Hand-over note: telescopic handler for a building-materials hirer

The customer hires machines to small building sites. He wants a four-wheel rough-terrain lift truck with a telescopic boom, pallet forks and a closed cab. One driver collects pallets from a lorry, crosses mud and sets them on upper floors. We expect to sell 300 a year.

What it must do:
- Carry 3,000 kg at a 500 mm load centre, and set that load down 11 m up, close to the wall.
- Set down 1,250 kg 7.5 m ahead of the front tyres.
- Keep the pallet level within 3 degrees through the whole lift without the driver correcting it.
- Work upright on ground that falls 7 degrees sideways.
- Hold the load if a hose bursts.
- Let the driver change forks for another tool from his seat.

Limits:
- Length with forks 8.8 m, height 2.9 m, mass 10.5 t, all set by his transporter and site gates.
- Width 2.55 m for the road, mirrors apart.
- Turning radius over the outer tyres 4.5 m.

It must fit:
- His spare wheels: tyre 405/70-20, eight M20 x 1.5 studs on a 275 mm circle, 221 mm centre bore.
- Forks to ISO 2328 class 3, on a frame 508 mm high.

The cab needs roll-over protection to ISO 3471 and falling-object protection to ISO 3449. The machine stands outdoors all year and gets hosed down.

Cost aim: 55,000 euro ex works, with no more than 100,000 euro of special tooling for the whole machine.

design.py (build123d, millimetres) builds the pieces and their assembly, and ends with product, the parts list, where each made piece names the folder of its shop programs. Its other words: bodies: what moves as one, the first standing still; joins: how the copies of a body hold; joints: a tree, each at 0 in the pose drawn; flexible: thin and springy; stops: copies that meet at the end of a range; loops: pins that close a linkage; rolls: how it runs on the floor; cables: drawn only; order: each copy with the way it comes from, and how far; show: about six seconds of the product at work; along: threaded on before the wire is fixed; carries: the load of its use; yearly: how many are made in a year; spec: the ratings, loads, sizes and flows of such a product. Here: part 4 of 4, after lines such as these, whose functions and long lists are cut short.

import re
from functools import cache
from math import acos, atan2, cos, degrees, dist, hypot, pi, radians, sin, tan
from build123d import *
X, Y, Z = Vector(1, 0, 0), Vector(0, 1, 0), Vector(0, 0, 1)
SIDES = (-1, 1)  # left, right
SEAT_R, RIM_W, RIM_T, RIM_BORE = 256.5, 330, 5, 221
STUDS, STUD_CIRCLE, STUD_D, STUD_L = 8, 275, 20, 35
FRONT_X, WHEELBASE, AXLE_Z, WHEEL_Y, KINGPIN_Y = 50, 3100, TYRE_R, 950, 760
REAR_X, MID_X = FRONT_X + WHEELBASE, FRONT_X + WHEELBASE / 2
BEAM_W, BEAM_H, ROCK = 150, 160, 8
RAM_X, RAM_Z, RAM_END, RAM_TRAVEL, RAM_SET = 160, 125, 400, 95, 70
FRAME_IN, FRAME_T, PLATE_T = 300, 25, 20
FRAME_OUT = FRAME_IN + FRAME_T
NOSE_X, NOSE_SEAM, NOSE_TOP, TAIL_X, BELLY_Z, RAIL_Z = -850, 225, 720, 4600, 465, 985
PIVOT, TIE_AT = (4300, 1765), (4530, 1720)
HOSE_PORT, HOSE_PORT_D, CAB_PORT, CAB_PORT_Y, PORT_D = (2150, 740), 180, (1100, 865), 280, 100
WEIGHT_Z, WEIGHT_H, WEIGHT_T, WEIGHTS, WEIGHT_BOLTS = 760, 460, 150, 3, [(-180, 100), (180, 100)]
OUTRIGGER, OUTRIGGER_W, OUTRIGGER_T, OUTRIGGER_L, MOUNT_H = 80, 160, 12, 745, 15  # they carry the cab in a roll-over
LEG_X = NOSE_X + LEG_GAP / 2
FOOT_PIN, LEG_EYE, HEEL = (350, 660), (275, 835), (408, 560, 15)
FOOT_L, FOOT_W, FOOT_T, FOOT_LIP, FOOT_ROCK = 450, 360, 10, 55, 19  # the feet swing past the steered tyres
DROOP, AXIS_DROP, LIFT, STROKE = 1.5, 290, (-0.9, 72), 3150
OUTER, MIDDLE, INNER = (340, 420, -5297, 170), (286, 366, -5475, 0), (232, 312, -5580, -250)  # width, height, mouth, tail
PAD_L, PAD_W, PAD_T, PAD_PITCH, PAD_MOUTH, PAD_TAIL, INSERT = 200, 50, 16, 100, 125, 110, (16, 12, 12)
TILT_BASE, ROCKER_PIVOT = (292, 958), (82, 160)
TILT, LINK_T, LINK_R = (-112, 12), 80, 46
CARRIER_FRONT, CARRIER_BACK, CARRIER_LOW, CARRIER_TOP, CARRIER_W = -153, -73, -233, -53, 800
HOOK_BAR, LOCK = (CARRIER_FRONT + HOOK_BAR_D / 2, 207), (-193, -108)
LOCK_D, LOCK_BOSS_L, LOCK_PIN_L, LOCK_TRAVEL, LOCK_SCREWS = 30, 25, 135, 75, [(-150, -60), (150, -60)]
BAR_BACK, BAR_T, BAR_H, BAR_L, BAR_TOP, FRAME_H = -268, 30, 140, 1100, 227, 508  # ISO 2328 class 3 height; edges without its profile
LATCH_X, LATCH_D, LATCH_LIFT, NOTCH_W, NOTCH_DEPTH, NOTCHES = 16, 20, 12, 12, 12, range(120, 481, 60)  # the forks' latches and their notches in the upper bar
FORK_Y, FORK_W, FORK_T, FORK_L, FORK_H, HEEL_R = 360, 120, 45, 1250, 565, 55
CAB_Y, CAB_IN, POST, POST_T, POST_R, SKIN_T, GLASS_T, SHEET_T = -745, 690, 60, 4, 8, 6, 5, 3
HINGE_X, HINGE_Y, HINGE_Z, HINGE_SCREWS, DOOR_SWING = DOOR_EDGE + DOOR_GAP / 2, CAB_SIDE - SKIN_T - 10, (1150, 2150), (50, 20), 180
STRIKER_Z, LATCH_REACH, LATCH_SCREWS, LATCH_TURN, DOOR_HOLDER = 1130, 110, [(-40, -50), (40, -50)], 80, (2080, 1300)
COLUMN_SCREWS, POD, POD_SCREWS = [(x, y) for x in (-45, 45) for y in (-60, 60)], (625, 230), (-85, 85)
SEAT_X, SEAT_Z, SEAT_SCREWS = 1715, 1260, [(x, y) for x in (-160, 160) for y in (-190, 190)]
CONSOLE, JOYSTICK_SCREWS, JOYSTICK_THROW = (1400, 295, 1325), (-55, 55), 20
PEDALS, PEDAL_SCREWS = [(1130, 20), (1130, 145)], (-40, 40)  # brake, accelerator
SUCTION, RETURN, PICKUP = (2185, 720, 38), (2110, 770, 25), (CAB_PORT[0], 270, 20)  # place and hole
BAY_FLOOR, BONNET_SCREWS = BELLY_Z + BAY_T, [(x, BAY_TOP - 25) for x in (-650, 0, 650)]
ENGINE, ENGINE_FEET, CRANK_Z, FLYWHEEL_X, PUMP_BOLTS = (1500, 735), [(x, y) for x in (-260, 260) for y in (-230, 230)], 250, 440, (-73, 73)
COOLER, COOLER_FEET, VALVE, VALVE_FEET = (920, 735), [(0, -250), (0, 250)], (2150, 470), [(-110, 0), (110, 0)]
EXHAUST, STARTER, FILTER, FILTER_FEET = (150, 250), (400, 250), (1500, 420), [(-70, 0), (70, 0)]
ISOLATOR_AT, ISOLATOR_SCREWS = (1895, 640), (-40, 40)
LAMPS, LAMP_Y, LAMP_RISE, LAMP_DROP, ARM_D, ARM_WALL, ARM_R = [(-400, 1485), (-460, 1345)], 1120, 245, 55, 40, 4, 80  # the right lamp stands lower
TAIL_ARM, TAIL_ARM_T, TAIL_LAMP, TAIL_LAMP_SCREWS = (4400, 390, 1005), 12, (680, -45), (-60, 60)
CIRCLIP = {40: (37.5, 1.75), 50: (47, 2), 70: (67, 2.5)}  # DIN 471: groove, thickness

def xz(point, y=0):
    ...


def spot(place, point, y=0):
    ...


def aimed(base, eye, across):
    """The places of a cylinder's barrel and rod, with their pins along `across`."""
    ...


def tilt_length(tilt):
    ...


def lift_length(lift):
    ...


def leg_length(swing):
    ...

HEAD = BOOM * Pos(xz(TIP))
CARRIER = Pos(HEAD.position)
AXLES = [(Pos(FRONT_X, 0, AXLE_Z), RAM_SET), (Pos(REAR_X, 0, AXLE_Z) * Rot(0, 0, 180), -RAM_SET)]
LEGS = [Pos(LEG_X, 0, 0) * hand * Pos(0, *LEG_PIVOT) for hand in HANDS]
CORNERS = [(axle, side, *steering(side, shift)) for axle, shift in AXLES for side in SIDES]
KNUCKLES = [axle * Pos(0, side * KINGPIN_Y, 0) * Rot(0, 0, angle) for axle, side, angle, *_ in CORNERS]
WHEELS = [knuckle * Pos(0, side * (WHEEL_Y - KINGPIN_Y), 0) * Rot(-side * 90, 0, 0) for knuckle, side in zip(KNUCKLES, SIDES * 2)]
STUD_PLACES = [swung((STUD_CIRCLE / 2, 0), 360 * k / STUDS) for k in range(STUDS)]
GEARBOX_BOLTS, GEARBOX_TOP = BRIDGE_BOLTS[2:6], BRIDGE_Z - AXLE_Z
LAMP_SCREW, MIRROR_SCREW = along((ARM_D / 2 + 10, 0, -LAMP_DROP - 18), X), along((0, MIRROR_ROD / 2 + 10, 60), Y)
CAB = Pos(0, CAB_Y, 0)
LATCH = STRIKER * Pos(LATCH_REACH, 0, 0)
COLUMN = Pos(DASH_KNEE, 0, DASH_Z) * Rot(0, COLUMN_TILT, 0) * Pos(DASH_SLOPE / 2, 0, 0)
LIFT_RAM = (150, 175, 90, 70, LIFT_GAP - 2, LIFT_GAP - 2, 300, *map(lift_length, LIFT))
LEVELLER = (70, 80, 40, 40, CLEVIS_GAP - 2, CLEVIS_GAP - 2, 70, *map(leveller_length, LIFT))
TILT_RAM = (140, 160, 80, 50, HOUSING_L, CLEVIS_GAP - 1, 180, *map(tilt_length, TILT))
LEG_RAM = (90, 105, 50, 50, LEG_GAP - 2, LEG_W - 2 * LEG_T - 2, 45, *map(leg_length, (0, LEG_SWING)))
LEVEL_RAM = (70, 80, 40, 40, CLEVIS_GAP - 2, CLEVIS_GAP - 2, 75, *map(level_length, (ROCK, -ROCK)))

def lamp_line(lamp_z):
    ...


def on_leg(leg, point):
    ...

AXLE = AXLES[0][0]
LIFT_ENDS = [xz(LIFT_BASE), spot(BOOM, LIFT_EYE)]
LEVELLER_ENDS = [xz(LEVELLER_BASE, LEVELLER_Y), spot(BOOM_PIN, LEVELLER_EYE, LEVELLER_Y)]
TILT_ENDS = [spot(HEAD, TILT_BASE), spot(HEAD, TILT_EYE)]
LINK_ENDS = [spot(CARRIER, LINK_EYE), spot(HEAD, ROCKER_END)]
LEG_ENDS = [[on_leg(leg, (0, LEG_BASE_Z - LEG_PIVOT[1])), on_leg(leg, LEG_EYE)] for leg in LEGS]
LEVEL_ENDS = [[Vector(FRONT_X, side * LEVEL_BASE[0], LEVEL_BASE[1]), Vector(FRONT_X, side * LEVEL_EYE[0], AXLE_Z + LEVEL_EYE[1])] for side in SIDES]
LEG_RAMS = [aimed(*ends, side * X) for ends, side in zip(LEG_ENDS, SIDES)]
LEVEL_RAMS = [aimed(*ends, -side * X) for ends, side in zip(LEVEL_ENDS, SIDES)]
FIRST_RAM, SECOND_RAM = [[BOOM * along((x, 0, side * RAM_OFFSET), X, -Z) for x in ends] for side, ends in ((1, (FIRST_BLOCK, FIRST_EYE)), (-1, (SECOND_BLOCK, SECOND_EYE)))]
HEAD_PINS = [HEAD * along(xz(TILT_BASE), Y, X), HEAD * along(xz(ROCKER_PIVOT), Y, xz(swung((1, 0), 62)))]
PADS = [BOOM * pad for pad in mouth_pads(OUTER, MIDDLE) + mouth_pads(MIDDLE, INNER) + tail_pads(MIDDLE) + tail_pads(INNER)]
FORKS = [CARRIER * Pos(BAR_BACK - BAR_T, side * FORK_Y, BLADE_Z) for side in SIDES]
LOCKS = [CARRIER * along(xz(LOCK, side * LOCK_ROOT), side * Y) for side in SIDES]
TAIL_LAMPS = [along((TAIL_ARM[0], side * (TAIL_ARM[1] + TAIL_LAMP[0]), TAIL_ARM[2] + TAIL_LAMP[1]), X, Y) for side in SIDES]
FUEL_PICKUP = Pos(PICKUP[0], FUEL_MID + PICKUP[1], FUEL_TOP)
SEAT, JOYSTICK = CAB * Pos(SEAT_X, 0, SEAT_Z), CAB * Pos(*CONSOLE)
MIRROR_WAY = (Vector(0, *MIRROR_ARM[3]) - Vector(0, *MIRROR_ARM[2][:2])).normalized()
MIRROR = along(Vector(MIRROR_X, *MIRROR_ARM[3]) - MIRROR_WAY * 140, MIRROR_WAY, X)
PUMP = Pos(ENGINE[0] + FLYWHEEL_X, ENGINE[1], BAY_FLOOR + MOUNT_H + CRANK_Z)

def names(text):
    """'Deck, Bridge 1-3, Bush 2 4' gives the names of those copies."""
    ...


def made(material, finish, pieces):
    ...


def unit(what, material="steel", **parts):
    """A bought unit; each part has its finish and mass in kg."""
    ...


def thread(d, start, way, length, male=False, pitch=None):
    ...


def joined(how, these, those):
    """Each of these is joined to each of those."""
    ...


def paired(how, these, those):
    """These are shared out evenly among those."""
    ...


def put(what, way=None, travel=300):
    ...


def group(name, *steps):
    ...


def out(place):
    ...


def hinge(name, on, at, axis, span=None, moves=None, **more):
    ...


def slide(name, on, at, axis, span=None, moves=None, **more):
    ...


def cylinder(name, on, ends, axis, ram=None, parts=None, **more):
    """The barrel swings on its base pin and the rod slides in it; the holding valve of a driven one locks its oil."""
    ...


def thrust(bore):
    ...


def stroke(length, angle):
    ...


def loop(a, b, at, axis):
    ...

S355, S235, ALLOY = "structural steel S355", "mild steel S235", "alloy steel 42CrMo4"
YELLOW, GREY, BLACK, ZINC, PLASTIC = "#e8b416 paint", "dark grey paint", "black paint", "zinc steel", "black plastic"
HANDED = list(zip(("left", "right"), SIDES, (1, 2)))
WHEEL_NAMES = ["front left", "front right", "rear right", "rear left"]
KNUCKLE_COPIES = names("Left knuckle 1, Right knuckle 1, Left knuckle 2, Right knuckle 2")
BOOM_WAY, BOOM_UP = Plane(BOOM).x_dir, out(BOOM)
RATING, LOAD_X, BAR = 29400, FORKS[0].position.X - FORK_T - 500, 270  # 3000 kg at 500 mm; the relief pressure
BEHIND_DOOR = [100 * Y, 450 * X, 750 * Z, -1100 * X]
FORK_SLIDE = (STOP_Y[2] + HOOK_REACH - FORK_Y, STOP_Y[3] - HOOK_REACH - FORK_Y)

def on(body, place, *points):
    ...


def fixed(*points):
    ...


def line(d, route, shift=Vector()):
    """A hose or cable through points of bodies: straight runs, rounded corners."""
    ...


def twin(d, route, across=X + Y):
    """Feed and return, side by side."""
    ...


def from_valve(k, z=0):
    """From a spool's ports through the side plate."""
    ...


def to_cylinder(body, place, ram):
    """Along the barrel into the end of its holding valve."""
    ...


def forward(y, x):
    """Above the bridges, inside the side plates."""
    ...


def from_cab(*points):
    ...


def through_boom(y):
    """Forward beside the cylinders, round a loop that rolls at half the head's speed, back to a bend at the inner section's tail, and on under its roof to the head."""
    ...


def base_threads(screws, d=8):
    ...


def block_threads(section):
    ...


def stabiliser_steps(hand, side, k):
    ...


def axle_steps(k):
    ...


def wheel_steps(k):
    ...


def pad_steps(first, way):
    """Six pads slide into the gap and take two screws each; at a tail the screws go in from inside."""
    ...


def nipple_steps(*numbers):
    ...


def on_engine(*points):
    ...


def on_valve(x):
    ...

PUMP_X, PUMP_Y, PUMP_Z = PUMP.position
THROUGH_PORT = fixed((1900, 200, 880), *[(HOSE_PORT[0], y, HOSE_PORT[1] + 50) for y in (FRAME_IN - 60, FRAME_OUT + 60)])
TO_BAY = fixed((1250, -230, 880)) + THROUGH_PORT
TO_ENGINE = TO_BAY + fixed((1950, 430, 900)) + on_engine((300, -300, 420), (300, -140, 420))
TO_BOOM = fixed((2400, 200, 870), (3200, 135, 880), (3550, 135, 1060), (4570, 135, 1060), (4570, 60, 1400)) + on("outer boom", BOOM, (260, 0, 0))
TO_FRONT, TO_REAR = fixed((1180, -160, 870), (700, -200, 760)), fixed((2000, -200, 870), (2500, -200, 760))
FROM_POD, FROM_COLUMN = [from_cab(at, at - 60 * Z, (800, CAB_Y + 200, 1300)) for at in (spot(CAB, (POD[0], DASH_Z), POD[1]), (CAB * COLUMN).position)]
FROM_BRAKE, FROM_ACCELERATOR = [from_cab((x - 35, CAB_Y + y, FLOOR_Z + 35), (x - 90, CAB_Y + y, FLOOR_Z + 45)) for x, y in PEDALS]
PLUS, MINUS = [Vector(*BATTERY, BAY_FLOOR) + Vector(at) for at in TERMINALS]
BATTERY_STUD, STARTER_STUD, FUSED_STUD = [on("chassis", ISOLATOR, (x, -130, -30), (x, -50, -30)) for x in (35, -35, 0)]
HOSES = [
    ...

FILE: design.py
    line(22, fixed((PUMP_X + 340, PUMP_Y - 45, PUMP_Z - 20), (PUMP_X + 360, PUMP_Y - 130, PUMP_Z - 30)) + on_valve(175)),  # pressure
    line(32, fixed((VALVE[0] - 190, VALVE[1], 530), (1880, FILTER[1], 530), (FILTER[0] + 55, FILTER[1], 530))),  # return, through filter and cooler
    line(32, fixed((FILTER[0] - 55, FILTER[1], 530), (COOLER[0] + 65, FILTER[1], 530))),
    line(32, fixed((COOLER[0] + 65, 420, 1100), (1200, 380, 1000), (2020, 400, 800), xz(RETURN, FRAME_OUT + 50), xz(RETURN, 20 - FRAME_OUT))),
    *twin(28, fixed((PUMP_X + 170, PUMP_Y - 52, PUMP_Z - 30), *[(HOSE_PORT[0] - 35, y, HOSE_PORT[1] - 35) for y in (FRAME_OUT + 60, 200)],
                    (2040, 0, AXLE_Z + 135), (MID_X + 350, 0, AXLE_Z + 135)), Z),  # travel
    *twin(13, on_valve(-175)[::-1] + fixed((1900, 380, 800), (1110, 380, 800)) + on("chassis", Pos(*COOLER, BAY_FLOOR + MOUNT_H), (200, 0, 370), (150, 0, 370)), Z),  # fan motor
    *[line(40, fixed((COOLER[0] + 65, 1030, z), (1110, 1030, z), (1110, 800, z), (ENGINE[0] - 340, 800, z))) for z in (560, 1130)],  # coolant

    *twin(10, on("chassis", FUEL_PICKUP, (0, 0, 28), (0, 0, 75)) + fixed(xz(CAB_PORT, -FRAME_IN + 40)) + TO_ENGINE, X),  # fuel
    *twin(19, from_valve(2.5) + fixed((2500, 230, 860), (3300, 130, 870)) + to_cylinder("lift barrel", aimed(*LIFT_ENDS, -Y)[0], LIFT_RAM)),
    *twin(19, from_valve(1.5, 30) + TO_BOOM + on("outer boom", FIRST_RAM[1], (0, 0, 36))),  # the extension cylinders are fed through their rods
    *twin(16, on("middle boom", FIRST_RAM[0], (48, 0, 0), (75, 0, 30)) + on("middle boom", SECOND_RAM[1], (-70, 0, 0), (-36, 0, 0)), Y),
    *twin(13, from_valve(0.5, 50) + TO_BOOM + through_boom(82) + on("tilt barrel", aimed(*TILT_ENDS, -Y)[0], (170, 0, 190), (115, 0, 190)), Y + Z),
    *twin(13, to_cylinder("leveller barrel", aimed(*LEVELLER_ENDS, Y)[0], LEVELLER)[::-1] + fixed((3700, 135, 1060))),  # joins the tilt lines, piston side to piston side
    *twin(10, from_valve(-0.5, 60) + TO_BOOM + through_boom(-82) + on("inner boom", HEAD, (390, -100, 780), (240, -100, 200))
          + on("carrier", CARRIER, (20, -100, -65), (CARRIER_BACK, -100, -35), (LOCK[0], -100, -30), (LOCK[0], -100, LOCK[1] + 30)), Y),  # tool lock

    *[hose for hand, side, k in HANDED for hose in (
        *twin(13, from_valve(-1.5, -40) + forward(side * 255, -250) + fixed((LEG_X + 60, side * 270, 800)) + to_cylinder(f"{hand} stabiliser barrel", LEG_RAMS[k - 1][0], LEG_RAM), X),
        *twin(13, from_valve(-2.5, -20) + forward(side * 225, 300) + fixed((FRONT_X, side * 250, 1020), (FRONT_X, side * 380, 1130)) + to_cylinder(f"{hand} level barrel", LEVEL_RAMS[k - 1][0], LEVEL_RAM), X))],
    line(22, from_cab(JOYSTICK.position, JOYSTICK.position - 100 * Z, (1400, CAB_Y + 225, 1100), (1160, CAB_Y + 225, 1150)) + TO_BAY + fixed((VALVE[0] + 30, VALVE[1], BAY_FLOOR + 170))),  # pilot bundle
    *[hose for x in (-60, 60) for hose in twin(13, FROM_COLUMN + TO_BAY + on_valve(x), X)],  # steering: supply and return; left and right, to the selector
    *twin(10, FROM_BRAKE + TO_BAY + on_valve(120), X),  # brake supply and return
    *[hose for (axle, _), end, route, y in zip(AXLES, ("front", "rear"), (TO_FRONT, TO_REAR), (-200, 200)) for hose in (
        *twin(13, on_valve(0)[::-1] + THROUGH_PORT[::-1] + route + on(f"{end} axle", axle, (RAM_X + 150, y, RAM_Z), (RAM_X + 45, y, RAM_Z)), Z),  # selector to steering ram
        line(10, FROM_BRAKE + route + on(f"{end} axle", axle, (RAM_X + 150, y, 20), (110, y, 20))))],  # one brake circuit to each axle
    line(10, on_valve(-120)[::-1] + THROUGH_PORT[::-1] + TO_FRONT + on("front axle", AXLE, (RAM_X + 150, -200, -20), (110, -200, -20)))]  # releases the parking brake
CABLES = [  # single leads from the battery through the isolator, and through its fuse to the pod; from the pod's switches on, cables of two or more cores
    line(14, fixed(PLUS, PLUS + 80 * Z) + BATTERY_STUD),
    line(14, STARTER_STUD[::-1] + on_engine((STARTER[0] - 40, STARTER[1], CRANK_Z + 110), (STARTER[0] - 40, STARTER[1], CRANK_Z + 50))),
    line(14, fixed(MINUS, MINUS + 130 * Z) + on_engine((STARTER[0] + 90, STARTER[1], CRANK_Z + 20), (*STARTER, CRANK_Z + 20))),
    line(6, FROM_POD + TO_BAY + fixed((2000, PUMP_Y, 900)) + FUSED_STUD), line(6, FROM_POD + TO_BAY + fixed((MINUS.X, PUMP_Y, 900), MINUS + 70 * Z, MINUS)),
    *[line(8, source + TO_ENGINE) for source in (FROM_POD, FROM_ACCELERATOR)],  # key and gauges; throttle cable
    line(8, FROM_COLUMN + TO_BAY + on("chassis", PUMP, (130, 0, 160), (130, 0, 85))),  # travel lever
    line(10, FROM_POD + TO_BAY + fixed((VALVE[0] - 90, VALVE[1], BAY_FLOOR + 170))),  # solenoids
    line(6, FROM_POD + fixed((1170, -200, 700), (MID_X, -200, 680), (MID_X, -105, 680))),  # gear change
    line(6, FROM_POD + TO_REAR + on("rear axle", AXLES[1][0], (RAM_X + 150, 200, 55), (100, 200, 55))),  # load sensor
    line(6, FROM_POD[:3] + on("chassis", SEAT, (-620, 220, -280), (-280, 220, -280), (-240, 140, 50), (-150, 140, 50))),  # seat switch
    *[line(8, FROM_POD + fixed((700, side * 250, 780), (260, side * 250, 775), (260, side * y, 775), (x + 150, side * y, 780), (x + 150, side * y, 680), (x, side * y, 680),
                               *[(x, side * across, z) for across, z, *_ in lamp_line(lamp_z)[1:]])) for side, (x, lamp_z) in zip(SIDES, LAMPS) for y in [FRAME_OUT + ARM_D / 2]],
    *[line(8, FROM_POD + fixed((1300, side * 150, 870), (3200, side * 150, 870), (3550, side * 138, 1020), (TAIL_X + 40, side * 138, 1020), (TAIL_X + 40, side * 370, 1020), (TAIL_ARM[0] + 10, side * 520, 990))
           + on("chassis", lamp, (-side * 100, 0, 20), (-side * 45, 0, 20))) for side, lamp in zip(SIDES, TAIL_LAMPS)]]


product = {
    "name": "Telescopic handler with pallet forks",
    "yearly": 300,
    "pieces": {
        **made(S355, GREY, "Side plate, Nose plate, Nose wing, Stabiliser ear, Bulkhead, Deck, Bridge, Cross beam, Lift base lug, Leveller lug, Tail plate, Tower tie, Tower boss, "
               "Outrigger, Level bracket, Tail arm ear, Axle support, Support foot, Anchor plate, Anchor lug, Pivot tube, Rocker tube, Rocker plate, Link"),
        **made(S235, GREY, "Mudguard stay, Left lamp arm, Right lamp arm, Engine tray, Tray end, Counterweight, Tail arm, Battery strap"),
        **made(S355, YELLOW, "Outer left, Outer right, Middle left, Middle right, Inner left, Inner right"),
        **made(S355, YELLOW, "Outer collar, Middle collar, Left doubler, Right doubler, Lifting eye, Lashing eye, Saddle, Lift lug, Boom cheek, Leveller arm, Boom tube, Head plate, Head cover, Head rib, Head boss, Tip tube"),
        **made(S355, GREY, "Leg plate, Leg web, Foot, Foot lug, Carrier beam, Carrier end, Carrier lug, Link lug, Carrier tower, Hook bar, Lock boss, Hook plate, Upper bar, Lower bar"),
        **made(ALLOY, BLACK, "Fork, Upper hook, Lower hook"),
        **made(ALLOY, ZINC, "Stabiliser pin, Foot pin, Clevis pin, Boom pin, Lift pin, Outer ram pin, Middle ram pin, Head pin, Link pin, Carrier pin, Lock pin"),
        **made("phosphor bronze", "bronze", "Bush, Rocker bush, Link bush, Boom bush, Trunnion bush"),
        **made("PA6", "white plastic", "Wear pad"),
        **made("HDPE", PLASTIC, "Front mudguard, Rear mudguard"),
        **made(S355, YELLOW, "Rim half"),
        **made(S355, GREY, "Hoop, Cross member, Floor beam, Pillar, Guard rib, Mirror arm"),
        **made(S235, GREY, "Crush sleeve, Floor pan, Roof, Guard rod, Door frame, Door rail, Quarter frame, Boom side panel, Striker, Dashboard, Seat box, Console"),
        **made(S235, YELLOW, "Door panel, Quarter panel, Fuel tank bottom, Fuel tank top, Fuel tank side, Fuel tank back, Step guard, Step tread, Oil tank front, "
               "Oil tank rear, Oil tank side, Oil tank back, Arch filler, Bonnet, Bonnet end"),
        **unit("steering drive axle with differential, wet brakes and planetary hubs, 20 to 1", Axle=(GREY, 245), Pinion=("steel", 8), Steering_ram=("chrome", 11), Tie_rod=(GREY, 2),
               Left_knuckle=(GREY, 35), Right_knuckle=(GREY, 35), Hub=(GREY, 45, *[thread(STUD_D, (x, y, STUD_L - RIM_T), -Z, STUD_L - RIM_T, True, 1.5) for x, y in STUD_PLACES])),
        **unit("tyre 405/70-20, traction tread", "rubber", Tyre=("black rubber", 70)),
        **unit("snap-in tyre valve TR413", "rubber", Tyre_valve=("black rubber", 0.01)),
        **unit("two-speed gearbox with hydraulic motor, 420 bar", Gearbox_shaft=("steel", 14), Gearbox=(GREY, 100, *[thread(20, (x, y, GEARBOX_TOP), -Z, 45) for x, y in GEARBOX_BOLTS])),
        **unit("jointed propeller shaft", Propeller_shaft=(BLACK, 14)),
        **unit("diesel engine 63 kW with starter, alternator, air cleaner, silencer and exhaust pipe",
               Engine=(GREY, 380, *[thread(16, (x, y, 0), Z, 30) for x, y in ENGINE_FEET], *[thread(12, (FLYWHEEL_X, y, CRANK_Z), -X, 30) for y in PUMP_BOLTS])),
        **unit("variable travel pump 420 bar with gear pump 270 bar, SAE B", Pump=(BLACK, 50)),
        **unit("water and oil cooler with hydraulic fan", "aluminium", Cooler=(BLACK, 40, *[thread(16, (x, y, 0), Z, 30) for x, y in COOLER_FEET])),
        **unit("six-spool valve bank 270 bar with relief, priority, brake and selector valves", Valve_bank=(BLACK, 30, *[thread(16, (x, y, 0), Z, 45) for x, y in VALVE_FEET])),
        **unit("return-line oil filter 150 l/min", "aluminium", Oil_filter=(BLACK, 3, *base_threads(FILTER_FEET))),
        **unit("starter battery 12 V 100 Ah", "PP", Battery=(PLASTIC, 25)),
        **unit("battery isolator switch 12 V 250 A with a 50 A fuse", "PA6-GF30", Isolator=(PLASTIC, 0.6, *[thread(8, (x, 0, 0), -Z, 12) for x in ISOLATOR_SCREWS])),
        **unit("hydraulic cylinder 150/90 with holding valve, 270 bar", Lift_barrel=(BLACK, 95), Lift_rod=("chrome", 85)),
        **unit("hydraulic cylinder 70/40 for compensation, 270 bar", Leveller_barrel=(BLACK, 11), Leveller_rod=("chrome", 9)),
        **unit("hydraulic cylinder 140/80 with holding valve, 270 bar", Tilt_barrel=(BLACK, 42), Tilt_rod=("chrome", 20)),
        **unit("hydraulic cylinder 90/50 with holding valve, 270 bar", Stabiliser_barrel=(BLACK, 17), Stabiliser_rod=("chrome", 12)),
        **unit("hydraulic cylinder 70/40 with holding valve, 270 bar", Level_barrel=(BLACK, 7), Level_rod=("chrome", 4)),
        **unit("hydraulic cylinder 90/70 x 3150 with holding valve, wide block", First_barrel=(BLACK, 75, *block_threads(MIDDLE)), First_rod=("chrome", 70)),
        **unit("hydraulic cylinder 90/70 x 3150 with holding valve, narrow block", Second_barrel=(BLACK, 72, *block_threads(INNER)), Second_rod=("chrome", 70)),
        **unit("hydraulic cylinder 40/25 with two rods and holding valve", Lock_cylinder=(BLACK, 8), Lock_rod=("chrome", 0.6, thread(12, (0, 0, 18), -Z, 18, True))),
        **unit("head lamp with indicator 12 V 55 W, for a 40 mm tube", "aluminium", Head_lamp=(PLASTIC, 1, thread(6, LAMP_SCREW.position - 4 * X, -X, 6)), Lamp_lens=("white plastic", 0.2)),
        **unit("tail lamp 12 V 21 W", "PC", Tail_lamp=("#c0281e plastic", 0.3)),
        **unit("mirror 360 x 170 for a 16 mm rod", "PA6-GF30", Mirror=(PLASTIC, 0.9, thread(6, MIRROR_SCREW.position - 2 * Y, -Y, 8))),
        **unit("suspension seat with belt and switch", Seat=(PLASTIC, 25, *base_threads(SEAT_SCREWS))),
        **unit("steering column with metering unit, travel lever and wheel", Steering_column=(PLASTIC, 8, *base_threads(COLUMN_SCREWS)), Steering_wheel=(PLASTIC, 1.5)),
        **unit("spring-centred hydraulic joystick", Joystick_base=(BLACK, 2, *base_threads([(x, 0) for x in JOYSTICK_SCREWS])), Joystick=(PLASTIC, 0.3)),
        **unit("treadle unit", Pedal=(BLACK, 1.5, *base_threads([(0, y) for y in PEDAL_SCREWS], 6))),
        **unit("instrument pod with key, switches, fuses and load limiter", "ABS", Instrument_pod=(PLASTIC, 0.8, *base_threads([(0, y) for y in POD_SCREWS]))),
        **unit("screw-on door hinge", Fixed_leaf=(BLACK, 0.15), Door_leaf=(BLACK, 0.12)),
        **unit("friction cam latch", Latch_base=(ZINC, 0.4), Latch_lever=(ZINC, 0.35)),
        **unit("spring latch M20 x 1.5 with a 10 mm pin", Fork_latch=(ZINC, 0.08, thread(LATCH_D, (0, 0, 36), -Z, 35, True, 1.5)), Latch_pin=("steel", 0.1)),
        **unit("magnetic door holder 25 x 20, 200 N, with an M6 stud", Door_holder=(ZINC, 0.07, thread(6, (0, 0, 0), -Z, SKIN_T, True))),
        **unit("weld-in filler neck with vented cap", Filler=(BLACK, 0.5)),
        **unit("weld-in drain boss with a G1/2 plug", Drain=("steel", 0.1)),
        **unit("weld-in fuel pickup with return", Fuel_pickup=("steel", 0.3)),
        **unit("weld-in hose spigot 38", Suction_spigot=("steel", 0.2)), **unit("weld-in hose spigot 25", Return_spigot=("steel", 0.1)),
        **unit("grease nipple DIN 71412 A M6", Grease_nipple=(ZINC, 0.004, thread(6, (0, 0, 0), -Z, 5.5, True))),
        **unit("threaded steel insert M12 in M16, 12 long", Pad_insert=(ZINC, 0.01, thread(16, (0, 0, 0), Z, INSERT[2], True), thread(12, (0, 0, 0), Z, INSERT[2]))),
        **unit("cable grommet for a 32 mm bore", "rubber", Arm_grommet=("black rubber", 0.02)),
        **unit("grommet for a 100 mm hole in 3 mm sheet", "rubber NBR", Floor_grommet=("black rubber", 0.03)),
        **unit("grommet for a 100 mm hole in 25 mm plate", "rubber NBR", Port_grommet=("black rubber", 0.06)),
        **unit("grommet for a 180 mm hole in 25 mm plate", "rubber NBR", Hose_grommet=("black rubber", 0.1)),
        **unit("rubber mount 60 x 15", "rubber", Rubber_mount=("black rubber", 0.05)),
        **{name: {"bought": f"toughened glass 5 mm, {name.lower()}", "material": "glass", "finish": "clear"} for name in ("Windscreen", "Door pane", "Quarter pane", "Rear pane", "Roof pane")},
        "Mudguard washer": {"bought": "large washer ISO 7093 M8", "material": S235, "finish": "zinc steel"},
        **{f"Circlip {d}": {"bought": f"circlip DIN 471 {d}", "material": "spring steel", "finish": "blackened steel", "flexible": True} for d in CIRCLIP},
        **{name: {"bought": size} for name, size in {  # screws in tapped holes are set with thread locker
            "Weight rod": "ROD M24x530", "Weight nut": "ISO7040 M24", "Tail arm bolt": "ISO4017 M24x40", "Tail arm washer": "ISO7089 M24",
            "Wheel nut": "ISO4032 M20x1.5", "Bridge bolt": "ISO4017 M20x55", "Anchor bolt": "ISO4017 M20x230", "Anchor nut": "ISO7040 M20",
            "Barrel bolt": "ISO4017 M20x40", "Cab bolt": "ISO4017 M16x180", "Cab nut": "ISO7040 M16", "Tank bolt": "ISO4017 M16x25", "Bay bolt": "ISO4017 M16x45",
            "Boom pin bolt": "ISO4017 M12x140", "Head pin bolt": "ISO4017 M12x110", "Pin nut": "ISO7040 M12", "Pump bolt": "ISO4017 M12x40",
            "Lock screw": "ISO4017 M10x25", "Pad screw": "ISO4017 M12x20", "Bay screw": "ISO4017 M8x12", "Screw M8": "ISO4017 M8x16", "Screw M6": "ISO4017 M6x10"}.items()}},

    "bodies": {body: names(text) for body, text in {
        "chassis": "Side plate 1-2",
        "front axle": "Axle 1, Anchor plate 1-4, Anchor lug 1-4, Anchor bolt 1-8, Anchor nut 1-8, Clevis pin 2 4, Circlip 40 2 4",
        "drive line": "Gearbox shaft, Propeller shaft 1-2, Pinion 1-2", "rear axle": "Axle 2", "front ram": "Steering ram 1", "rear ram": "Steering ram 2",
        **{f"{name} knuckle": KNUCKLE_COPIES[k].replace("-", " ") for k, name in enumerate(WHEEL_NAMES)},
        **{f"{name} tie rod": f"Tie rod {k}" for k, name in enumerate(WHEEL_NAMES, 1)},
        **{f"{name} wheel": f"Hub {k}, Rim half {2 * k - 1}-{2 * k}, Tyre valve {2 * k - 1}-{2 * k}, Tyre {k}, Wheel nut {STUDS * (k - 1) + 1}-{STUDS * k}" for k, name in enumerate(WHEEL_NAMES, 1)},
        **{f"{hand} {body}": text for hand, _, k in HANDED for two in [f"{2 * k - 1}-{2 * k}"] for body, text in {
            "level barrel": f"Level barrel {k}", "level rod": f"Level rod {k}", "stabiliser barrel": f"Stabiliser barrel {k}", "stabiliser rod": f"Stabiliser rod {k}",
            "leg": f"Leg plate {two}, Leg web {k}, Pivot tube {k}, Bush {two}, Grease nipple {k}, Foot pin {two}, Circlip 50 {2 * k + 3}-{2 * k + 4}", "foot": f"Foot {k}, Foot lug {two}",
            "fork": f"Fork {k}, Upper hook {k}, Lower hook {k}, Fork latch {k}", "latch": f"Latch pin {k}", "lock": f"Lock rod {k}, Lock pin {k}"}.items()},
        "outer boom": "Outer left, Outer right, Outer collar 1-2, Left doubler, Right doubler, Lifting eye, Saddle, Lift lug 1-2, Boom cheek 1-2, Leveller arm, Boom tube, "
                      "Boom bush 1-2, Grease nipple 5, Wear pad 1-6, Pad insert 1-12, Pad screw 1-12, First rod, Outer ram pin, Clevis pin 6, Circlip 40 6-7, Lift pin 2, Circlip 70 2",
        "middle boom": "Middle left, Middle right, Middle collar, Lashing eye 1-2, Wear pad 7-18, Pad insert 13-36, Pad screw 13-36, First barrel, Barrel bolt 1-4, Second rod, Middle ram pin, Circlip 40 8",
        "inner boom": "Inner left, Inner right, Wear pad 19-24, Pad insert 37-48, Pad screw 37-48, Second barrel, Barrel bolt 5-8, Head plate 1-2, Head cover, Head rib 1-2, Head boss 1-4, "
                      "Head pin 1-2, Head pin bolt 1-2, Pin nut 2-3, Tip tube, Bush 5-6, Grease nipple 4",
        "lift barrel": "Lift barrel", "lift rod": "Lift rod", "leveller barrel": "Leveller barrel", "leveller rod": "Leveller rod", "tilt barrel": "Tilt barrel", "tilt rod": "Tilt rod",
        "rocker": "Rocker plate 1-2, Rocker tube, Rocker bush 1-2, Grease nipple 3, Link pin 1 3, Circlip 50 9 11", "link": "Link, Link bush 1-2, Grease nipple 6-7",
        "carrier": "Carrier beam, Carrier end 1-2, Carrier lug 1-2, Link lug 1-2, Carrier tower 1-4, Hook bar 1-2, Lock boss 1-4, Lock cylinder, Lock screw 1-2, "
                   "Link pin 2, Carrier pin, Circlip 50 10 12, Hook plate 1-2, Upper bar, Lower bar, Screw M8 37-40",  # the fork frame comes off when the lock pins are drawn; it moves as one with the carrier
        "door": "Door frame, Door panel, Door rail, Door pane 1, Door leaf 1-2, Latch base, Screw M6 1-4 9-10", "latch": "Latch lever",
        "steering wheel": "Steering wheel", "joystick": "Joystick"}.items()},

    "joins": [  # all welds are MAG welds; panes are bonded with polyurethane
        *joined("weld", "Deck, Bulkhead, Bridge 1-3, Cross beam, Tail plate, Tower tie", "Side plate 1-2"),
        *paired("weld", "Nose wing 1-2", "Side plate 1-2"), *joined("weld", "Nose plate", "Nose wing 1-2, Deck"),
        *joined("weld", "Lift base lug 1-2", "Cross beam"), *joined("weld", "Leveller lug 1-2", "Bridge 3"), *paired("weld", "Support foot 1-4", "Axle support 1-4"),
        *joined("weld", "Stabiliser ear 1, Tower boss 1, Outrigger 1-2, Level bracket 1-2, Mudguard stay 1 3, Left lamp arm, Tail arm ear 1", "Side plate 1"),
        *joined("weld", "Stabiliser ear 2, Tower boss 2, Engine tray, Tray end 1-2, Level bracket 3-4, Mudguard stay 2 4, Right lamp arm, Tail arm ear 2", "Side plate 2"),
        *joined("weld", "Tray end 1-2", "Engine tray"), *joined("weld", "Bonnet end 1-2", "Bonnet"),
        *paired("weld", "Rim half 1 3 5 7", "Rim half 2 4 6 8"), *paired("press", "Tyre valve 1-8", "Rim half 1-8"),
        *paired("press", "Tyre 1-4", "Rim half 1 3 5 7"),  # levered over the flange; its air presses the beads onto both halves
        *paired("weld", "Anchor lug 1-4", "Anchor plate 1-2"),
        *paired("weld", "Leg plate 1-4", "Leg web 1-2"), *paired("weld", "Leg plate 1-4, Rocker plate 1-2", "Pivot tube 1-2, Rocker tube"), *paired("weld", "Foot lug 1-4", "Foot 1-2"),
        *paired("weld", "Outer left, Middle left, Inner left", "Outer right, Middle right, Inner right"),
        *joined("weld", "Outer collar 1-2, Lifting eye, Saddle", "Outer left, Outer right"), *joined("weld", "Middle collar", "Middle left, Middle right"),
        *paired("weld", "Left doubler, Boom cheek 1, Right doubler, Boom cheek 2", "Outer left, Outer right"), *paired("weld", "Lashing eye 1-2", "Middle left, Middle right"),
        *joined("weld", "Lift lug 1-2", "Saddle"), *joined("weld", "Boom cheek 1-2, Leveller arm", "Boom tube"),
        *paired("weld", "Head plate 1-2", "Inner left, Inner right"), *joined("weld", "Head cover, Tip tube", "Head plate 1-2"),
        *paired("weld", "Head rib 1, Head boss 1 3, Head rib 2, Head boss 2 4", "Head plate 1-2"),
        *joined("weld", "Carrier end 1-2, Carrier lug 1-2, Link lug 1-2, Carrier tower 1-4", "Carrier beam"),
        *paired("weld", "Carrier tower 1-4", "Hook bar 1-2"), *paired("weld", "Lock boss 1-4", "Carrier tower 1-4"),
        *joined("weld", "Hook plate 1-2", "Upper bar, Lower bar"), *paired("weld", "Upper hook 1, Lower hook 1, Upper hook 2, Lower hook 2", "Fork 1-2"),
        *joined("weld", "Cross member 1-5, Floor beam 1-2, Floor pan, Roof", "Hoop 1-2"), *paired("weld", "Cross member 6, Pillar 1, Cross member 7, Pillar 2", "Hoop 1-2"),
        *paired("weld", "Pillar 1-2", "Cross member 6-7"), *joined("weld", "Guard rib 1-8", "Roof"), *joined("weld", "Guard rod 1-2", "Guard rib 1-8"),
        *joined("weld", "Quarter frame, Quarter panel, Striker, Mirror arm, Dashboard", "Hoop 1"), *joined("weld", "Boom side panel, Dashboard", "Hoop 2"),
        *paired("weld", "Crush sleeve 1-4", "Floor beam 1-2"), *joined("weld", "Seat box, Console", "Floor pan"), *joined("weld", "Door rail", "Door frame, Door panel"),
        *paired("weld", "Door frame, Quarter frame", "Door panel, Quarter panel"),
        *joined("weld", "Fuel tank back, Fuel tank side", "Fuel tank bottom, Fuel tank top"), *joined("weld", "Fuel tank top, Filler 1, Drain 1", "Fuel tank bottom"),
        *joined("weld", "Step guard, Step tread", "Fuel tank side"), *joined("weld", "Step tread", "Step guard"),
        *joined("weld", "Oil tank back, Oil tank side", "Oil tank front, Oil tank rear"), *joined("weld", "Oil tank front, Filler 2", "Oil tank rear"), *joined("weld", "Drain 2", "Oil tank front"),
        *joined("weld", "Arch filler", "Oil tank side"), *joined("weld", "Suction spigot, Return spigot", "Oil tank back"), *joined("weld", "Fuel pickup", "Fuel tank top"),
        *paired("press", "Bush 1-4, Rocker bush 1-2, Bush 5-6, Link bush 1-2", "Pivot tube 1-2, Rocker tube, Tip tube, Link"), *joined("press", "Boom bush 1-2", "Boom tube"), *paired("press", "Trunnion bush 1-4", "Axle support 1-4"),
        *paired("press", "Arm grommet 1-2, Port grommet, Hose grommet, Floor grommet", "Left lamp arm, Right lamp arm, Side plate 1-2, Floor pan"),
        *paired("glue", "Lamp lens 1-2", "Head lamp 1-2"),
        *paired("glue", "Door pane 1, Quarter pane 1, Roof pane", "Door frame, Quarter frame, Roof"), *joined("glue", "Door pane 2, Quarter pane 2", "Boom side panel"),
        *joined("glue", "Windscreen, Rear pane", "Hoop 1-2")],

    # What oil or the gears inside a unit couple is listed as separate joints: steering wheel and rams, leveller and tilt cylinder,
    # and the drive line, which turns 20 times for one turn of the wheels
    "joints": [
        hinge("outer boom", "chassis", xz(PIVOT), Y),
        slide("first stage", "outer boom", FIRST_RAM[0].position, -BOOM_WAY, (0, STROKE), "middle boom", holds_by=names("First barrel, First rod")),
        slide("second stage", "middle boom", SECOND_RAM[0].position, -BOOM_WAY, (0, STROKE), "inner boom", holds_by=names("Second barrel, Second rod")),
        hinge("carrier", "inner boom", CARRIER.position, Y), hinge("rocker", "inner boom", spot(HEAD, ROCKER_PIVOT), Y), hinge("link", "rocker", LINK_ENDS[1], Y),
        *cylinder("lift", "chassis", LIFT_ENDS, Y, LIFT_RAM, "Lift barrel, Lift rod"), *cylinder("leveller", "chassis", LEVELLER_ENDS, Y),
        *cylinder("tilt", "inner boom", TILT_ENDS, Y, TILT_RAM, "Tilt barrel, Tilt rod", after={"lift": stroke(lift_length, 20)}),
        hinge("drive line", "chassis", (MID_X, 0, AXLE_Z), X),
        hinge("front axle", "chassis", AXLE.position, X), hinge("rear axle", "chassis", (REAR_X, 0, AXLE_Z), X, (-ROCK, ROCK), holds_by="load"),
        *cylinder("left level", "chassis", LEVEL_ENDS[0], X, LEVEL_RAM, "Level barrel 1, Level rod 1"), *cylinder("right level", "chassis", LEVEL_ENDS[1], X),
        *[slide(f"{end} steering", f"{end} axle", spot(axle, (RAM_X, RAM_Z)), Y, (-RAM_TRAVEL - RAM_SET, RAM_TRAVEL - RAM_SET), f"{end} ram")
          for end, (axle, _) in zip(("front", "rear"), AXLES)],
        *[joint for name, knuckle, wheel, (axle, _, _, ram, _) in zip(WHEEL_NAMES, KNUCKLES, WHEELS, CORNERS) for end in [name.split()[0]] for joint in (
            hinge(f"{name} knuckle", f"{end} axle", knuckle.position, Z), hinge(f"{name} tie rod", f"{end} ram", (axle * Pos(*ram, RAM_Z)).position, Z),
            hinge(f"{name} wheel", f"{name} knuckle", wheel.position, out(wheel) * (-1 if "right" in name else 1)))],
        *[joint for hand, side, k in HANDED for joint in (
            hinge(f"{hand} leg", "chassis", LEGS[k - 1].position, -side * X),
            hinge(f"{hand} foot", f"{hand} leg", on_leg(LEGS[k - 1], FOOT_PIN), side * X, (0, FOOT_ROCK), holds_by="load"),
            *cylinder(f"{hand} stabiliser", "chassis", LEG_ENDS[k - 1], X, LEG_RAM, f"Stabiliser barrel {k}, Stabiliser rod {k}"),
            slide(f"{hand} fork", "carrier", FORKS[k - 1].position, side * Y, FORK_SLIDE, after={f"{hand} latch": LATCH_LIFT}),
            slide(f"{hand} latch", f"{hand} fork", spot(FORKS[k - 1], (LATCH_X, FRAME_H)), Z, (0, LATCH_LIFT), holds_by=names(f"Fork latch {k}, Latch pin {k}")),
            slide(f"{hand} lock", "carrier", LOCKS[k - 1].position, -side * Y, (0, LOCK_TRAVEL), holds_by=names(f"Lock cylinder, Lock rod {k}")))],
        hinge("door", "chassis", (HINGE_X, HINGE_Y, HINGE_Z[0]), Z, (0, DOOR_SWING), after={"latch": LATCH_TURN}),  # the latch holds it shut, the magnet open
        hinge("latch", "door", LATCH.position, Y, (0, LATCH_TURN), holds_by=names("Latch base, Latch lever")),
        hinge("steering wheel", "chassis", (CAB * COLUMN).position, out(COLUMN)),
        hinge("joystick", "chassis", spot(JOYSTICK, (0, 25)), Y, (-JOYSTICK_THROW, JOYSTICK_THROW), holds_by=names("Joystick base, Joystick"))],  # its springs centre it; one of two axes

    "loops": [
        loop("lift rod", "outer boom", LIFT_ENDS[1], Y), loop("leveller rod", "outer boom", LEVELLER_ENDS[1], Y),
        loop("link", "carrier", LINK_ENDS[0], Y), loop("tilt rod", "rocker", TILT_ENDS[1], Y),
        *[loop(f"{hand} stabiliser rod", f"{hand} leg", LEG_ENDS[k - 1][1], X) for hand, _, k in HANDED],
        *[loop(f"{hand} level rod", "front axle", LEVEL_ENDS[k - 1][1], X) for hand, _, k in HANDED],
        *[loop(f"{name} tie rod", f"{name} knuckle", (axle * Pos(*arm, RAM_Z)).position, Z) for name, (axle, *_, arm) in zip(WHEEL_NAMES, CORNERS)]],

    "stops": [  # the cylinders stop on their own pistons
        *[{"joint": "rear axle", "at": side * ROCK, "between": ["Axle-2", f"Side plate-{k}"]} for _, side, k in HANDED],
        {"joint": "door", "at": DOOR_SWING, "between": names("Door panel, Door holder")}],
    "rolls": {"along": -X, "wheels": [[f"{name} wheel", f"Tyre-{k}"] for k, name in enumerate(WHEEL_NAMES, 1)]},
    "cables": HOSES + CABLES,

    "order": [
        put("Side plate 1"), put("Bulkhead, Bridge 1-3, Cross beam, Tail plate, Tower tie", Y), put("Deck", Y), put("Lift base lug 1-2", Y, 600), put("Leveller lug 1-2", Z), put("Side plate 2", Y),
        put("Nose wing 1-2", -X), put("Nose plate", -X),
        put("Stabiliser ear 1, Tower boss 1, Outrigger 1-2, Level bracket 1-2, Mudguard stay 1 3, Left lamp arm, Tail arm ear 1", -Y),
        put("Stabiliser ear 2, Tower boss 2, Engine tray, Level bracket 3-4, Mudguard stay 2 4, Right lamp arm, Tail arm ear 2", Y), put("Tray end 1-2", Z, 600),
        put("Arm grommet 1-2", -Z), put("Port grommet", -Y), put("Hose grommet", Y),
        *[put(f"Counterweight {k}", -Z, 600) for k in range(1, WEIGHTS + 1)], put("Weight rod 1-2", X, 550), put("Weight nut 1-2", X, 60), put("Weight nut 3-4", -X, 60),
        put("Gearbox, Gearbox shaft", -Z, 500), put("Bridge bolt 17-20", Z), put("Propeller shaft 1", -X, 80), put("Propeller shaft 2", X, 80),
        *axle_steps(1), *axle_steps(2), put("Bridge bolt 1-16", Z),
        *[step for hand, side, k in HANDED for step in (
            group(f"{hand} anchor", put(f"Anchor plate {k}"), put(f"Anchor lug {2 * k - 1}-{2 * k}", Z)), put(f"@{hand} anchor", [10 * Z, -500 * X]))],
        put("Anchor plate 3-4", -Z), put("Anchor bolt 1-8", -Z), put("Anchor nut 1-8", Z, 40),
        *[put(f"Level barrel {k}, Level rod {k}", Z + 0.3 * side * Y, 700) for _, side, k in HANDED], put("Clevis pin 1-4", -X, 150), put("Circlip 40 1-4", X, 20),
        put("Isolator", [-45 * Y, 500 * Z]), put("Screw M8 21-22", Y),
        put("Rubber mount 5-10", Z), put("Engine, Cooler, Valve bank, Oil filter, Battery", Z, 900), put("Bay bolt 1-8, Screw M8 23-24", -Z), put("Pump", Z, 600), put("Pump bolt 1-2", X, 50),
        put("Battery strap", Z), put("Bay screw 4-5", Z),
        group("bonnet", put("Bonnet"), put("Bonnet end 1", -X), put("Bonnet end 2", X)), put("@bonnet", Z, 700), put("Bay screw 1-3", Y),
        group("oil tank", put("Oil tank back"), put("Suction spigot, Return spigot", Y), put("Oil tank front", -Y), put("Oil tank rear", -Y), put("Oil tank side", -Y), put("Filler 2", Z), put("Drain 2", -Z), put("Arch filler", -Y)),
        put("@oil tank", -Y, 1000), put("Tank bolt 4-7", -Y, 60),
        *[step for side in HANDED for step in stabiliser_steps(*side)], *[step for k in range(1, 5) for step in wheel_steps(k)],
        put("Front mudguard 1-2, Rear mudguard 1-2, Head lamp 1-2, Lamp lens 1-2", Z), put("Mudguard washer 1-16", Z), put("Screw M8 1-16", Z), put("Screw M6 15-16", X, 30),
        put("Tail arm 1-2", -X), put("Tail arm washer 1-2", -X), put("Tail arm bolt 1-2", -X), put("Tail lamp 1-2", X), put("Screw M8 17-20", X),

        *[group(f"pad {k}", put(f"Wear pad {k}"), put(f"Pad insert {2 * k - 1}-{2 * k}", -out(pad), 30)) for k, pad in enumerate(PADS, 1)],
        group("inner", put("Inner left"), put("Inner right", Y), put("Head plate 1", -Y), put("Head plate 2", Y), put("Head boss 1 3, Head rib 1", -Y), put("Head boss 2 4, Head rib 2", Y),
              put("Tip tube", Y, 400), put("Head cover", BOOM_UP - BOOM_WAY), put("Bush 5", -Y), put("Bush 6", Y), *nipple_steps(4),
              put("Second barrel, Second rod", BOOM_WAY, 3700), put("Barrel bolt 5-6", -Y), put("Barrel bolt 7-8", Y)),
        group("middle", put("Middle left"), put("Middle right", Y), put("Middle collar", -BOOM_WAY), put("Lashing eye 1-2", -BOOM_UP), *pad_steps(7, -BOOM_WAY),
              put("@inner", -BOOM_WAY, 5700), *pad_steps(19, BOOM_WAY), put("Middle ram pin", -Y, 350), put("Circlip 40 8", Y),
              put("First barrel, First rod", BOOM_WAY, 3700), put("Barrel bolt 1-2", -Y), put("Barrel bolt 3-4", Y)),
        group("boom", put("Outer left"), put("Outer right", Y), put("Left doubler", BOOM_UP - Y), put("Right doubler", BOOM_UP + Y), put("Outer collar 2", -BOOM_WAY, 400), put("Outer collar 1", -BOOM_WAY),
              put("Lifting eye", BOOM_UP), put("Saddle", -BOOM_UP), put("Lift lug 1-2", -BOOM_UP), put("Boom cheek 1", -Y), put("Boom cheek 2", Y), put("Boom tube", Y, 700), put("Leveller arm", Y),
              put("Boom bush 1", -Y), put("Boom bush 2", Y), *nipple_steps(5), *pad_steps(1, -BOOM_WAY), put("@middle", -BOOM_WAY, 5700), *pad_steps(13, BOOM_WAY),
              put("Outer ram pin", -Y, 400), put("Circlip 40 7", Y), put("Leveller barrel, Leveller rod", -BOOM_WAY), put("Clevis pin 6", Y), put("Circlip 40 6", -Y, 30)),
        put("Lift barrel, Lift rod", Z, 600), put("Lift pin 1", -Y, 400), put("Circlip 70 1", Y, 30),
        put("@boom", [100 * (Z - X), 1500 * Z]), put("Boom pin", Y, 800), put("Boom pin bolt", Z), put("Pin nut 1", -Z, 40),
        put("Lift pin 2", -Y, 500), put("Circlip 70 2", Y, 30), put("Clevis pin 5", Y, 200), put("Circlip 40 5", -Y, 20),
        group("door", put("Door panel"), put("Door frame", Z), put("Door rail", Y), put("Door pane 1", Y)),
        group("cab", put("Hoop 2"), put("Cross member 1-5 7, Floor beam 1-2", -Y), put("Crush sleeve 1-4", -Z), put("Floor pan", -Y, 800), put("Pillar 2", Y), put("Dashboard, Console", -Y, 800), put("Seat box", -Y, 800),
              put("Hoop 1", -Y), put("Cross member 6", -Y), put("Pillar 1", -Y), put("Roof", Z), put("Guard rib 1-8", Z), put("Guard rod 1-2", -Y, 800),
              put("Boom side panel", Y), put("Quarter panel, Striker, Mirror arm", -Y), put("Quarter frame", -Y),
              put("Quarter pane 1", [100 * Y, -700 * X, -400 * Y]), put("Cab bolt 1-4, Floor grommet", [1150 * Z, -1500 * X]),
              put("Pedal 1-2, Joystick base, Joystick", [60 * Z, -1000 * Y]), put("Screw M6 11-14", -Z), put("Screw M8 35-36", [-30 * Z, -1200 * Y]),
              put("Seat", [10 * Z, -500 * X, -900 * Y]), put("Screw M8 31-34", [-30 * Z, -700 * X, -900 * Y]),
              put("Instrument pod", [150 * Z, -600 * X]), put("Screw M8 29-30", [-250 * Z, -1200 * Y]),
              put("Steering column, Steering wheel", [100 * out(COLUMN), -800 * Y]), put("Screw M8 25-28", [-25 * out(COLUMN), -200 * Z, -900 * Y]),
              put("@door", -Y), put("Fixed leaf 1-2, Door leaf 1-2", -Y), put("Screw M6 1-8, Door holder", -Y),
              put("Latch base, Latch lever", BEHIND_DOOR), put("Screw M6 9-10", BEHIND_DOOR),
              put("Door pane 2, Quarter pane 2", Y), put("Roof pane", [5 * Z, -900 * Y]), put("Windscreen", -X), put("Rear pane", X), put("Mirror", MIRROR_WAY), put("Screw M6 17", out(MIRROR * MIRROR_SCREW), 30)),
        put("Rubber mount 1-4", Z), put("@cab", Z, 2000), put("Cab nut 1-4", -Z, 600),
        group("fuel tank", put("Fuel tank back"), put("Fuel tank bottom", -Y), put("Fuel tank top", -Y), put("Fuel pickup", Z, 350), put("Fuel tank side", -Y), put("Filler 1", -X), put("Drain 1", -Z), put("Step tread", -Y), put("Step guard", -Y)),
        put("@fuel tank", -Y, 1000), put("Tank bolt 1-3", [-740 * Y, -150 * Z, -300 * Y]),
        group("link", put("Link"), put("Link bush 1-2", Y), *nipple_steps(6, 7)),
        group("rocker", put("Rocker tube"), put("Rocker plate 1", -Y), put("Rocker plate 2", Y), put("Rocker bush 1", -Y), put("Rocker bush 2", Y), *nipple_steps(3), put("@link", -Z), put("Link pin 3", -Y), put("Circlip 50 11", Y),
              put("Tilt barrel, Tilt rod", Z), put("Link pin 1", -Y), put("Circlip 50 9", Y)),
        put("@rocker", [45 * BOOM_WAY - 100 * BOOM_UP, -1000 * BOOM_UP]), put("Head pin 1-2", Y, 400),
        *[step for k, pin in enumerate(HEAD_PINS, 1) for step in (put(f"Head pin bolt {k}", Plane(pin).x_dir, 115), put(f"Pin nut {k + 1}", -Plane(pin).x_dir, 22))],
        group("carrier", put("Carrier beam"), put("Carrier lug 1-2, Link lug 1-2", X), put("Carrier tower 1-4", Z - X), put("Hook bar 1, Lock boss 1 3", -Y, 100), put("Hook bar 2, Lock boss 2 4", Y, 100),
              put("Carrier end 1", -Y), put("Carrier end 2", Y), put("Lock cylinder, Lock rod 1-2", -X), put("Lock screw 1-2", -X)),
        put("@carrier", -X, 500), put("Link pin 2", [-135 * Y, -150 * Z]), put("Carrier pin", -Y, 500), put("Circlip 50 10 12", Y, 20),
        *[group(f"{hand} fork", put(f"Fork {k}"), put(f"Upper hook {k}, Lower hook {k}", X)) for hand, _, k in HANDED],
        group("fork frame", put("Upper bar"), put("Hook plate 1-2", X), put("Lower bar", -X), put("Screw M8 38-39", X), put("@left fork", -Y), put("@right fork", Y), put("Fork latch 1-2, Latch pin 1-2", Z), put("Screw M8 37 40", X)),

        put("@fork frame", [70 * Z, -500 * X]), put("Lock pin 1", -Y), put("Lock pin 2", Y)],

    "show": [
        {"move": {"front steering": -RAM_SET, "rear steering": -RAM_SET, "steering wheel": -270, **{f"{hand} stabiliser": stroke(leg_length, 90) for hand, *_ in HANDED}}, "seconds": 1.8},
        {"move": {"lift": stroke(lift_length, 42), "tilt": stroke(tilt_length, -42), "joystick": 15}, "seconds": 2.2},
        {"move": {"first stage": 1800, "second stage": 1800, "joystick": 0}, "seconds": 2}],
    "carries": [{"on": names("Fork 1-2"), "newtons": RATING}, {"on": names("Seat"), "newtons": 1000}],
    "spec": {
        "size": [7900, None, 2550], "grams": 9100000, "volts": 12, "mates": [["Rim half-1", f"PCD {STUD_CIRCLE}"]],
        "work": [
            {"drive": "lift", "by": "fluid", "out": "outer boom", "travel": LIFT[1] - LIFT[0], "newtons": RATING * (PIVOT[0] - LOAD_X), "rated": thrust(LIFT_RAM[0])},
            {"drive": "tilt", "by": "fluid", "out": "carrier", "travel": TILT[1] - TILT[0], "newtons": RATING * (CARRIER.position.X - LOAD_X), "rated": thrust(TILT_RAM[0])}],
        "loads": [{"on": f"Fork-{k}", "newtons": RATING / 2, "way": -Z, "at": Vector(LOAD_X, side * FORK_Y, FORKS[0].position.Z)} for _, side, k in HANDED]},
}
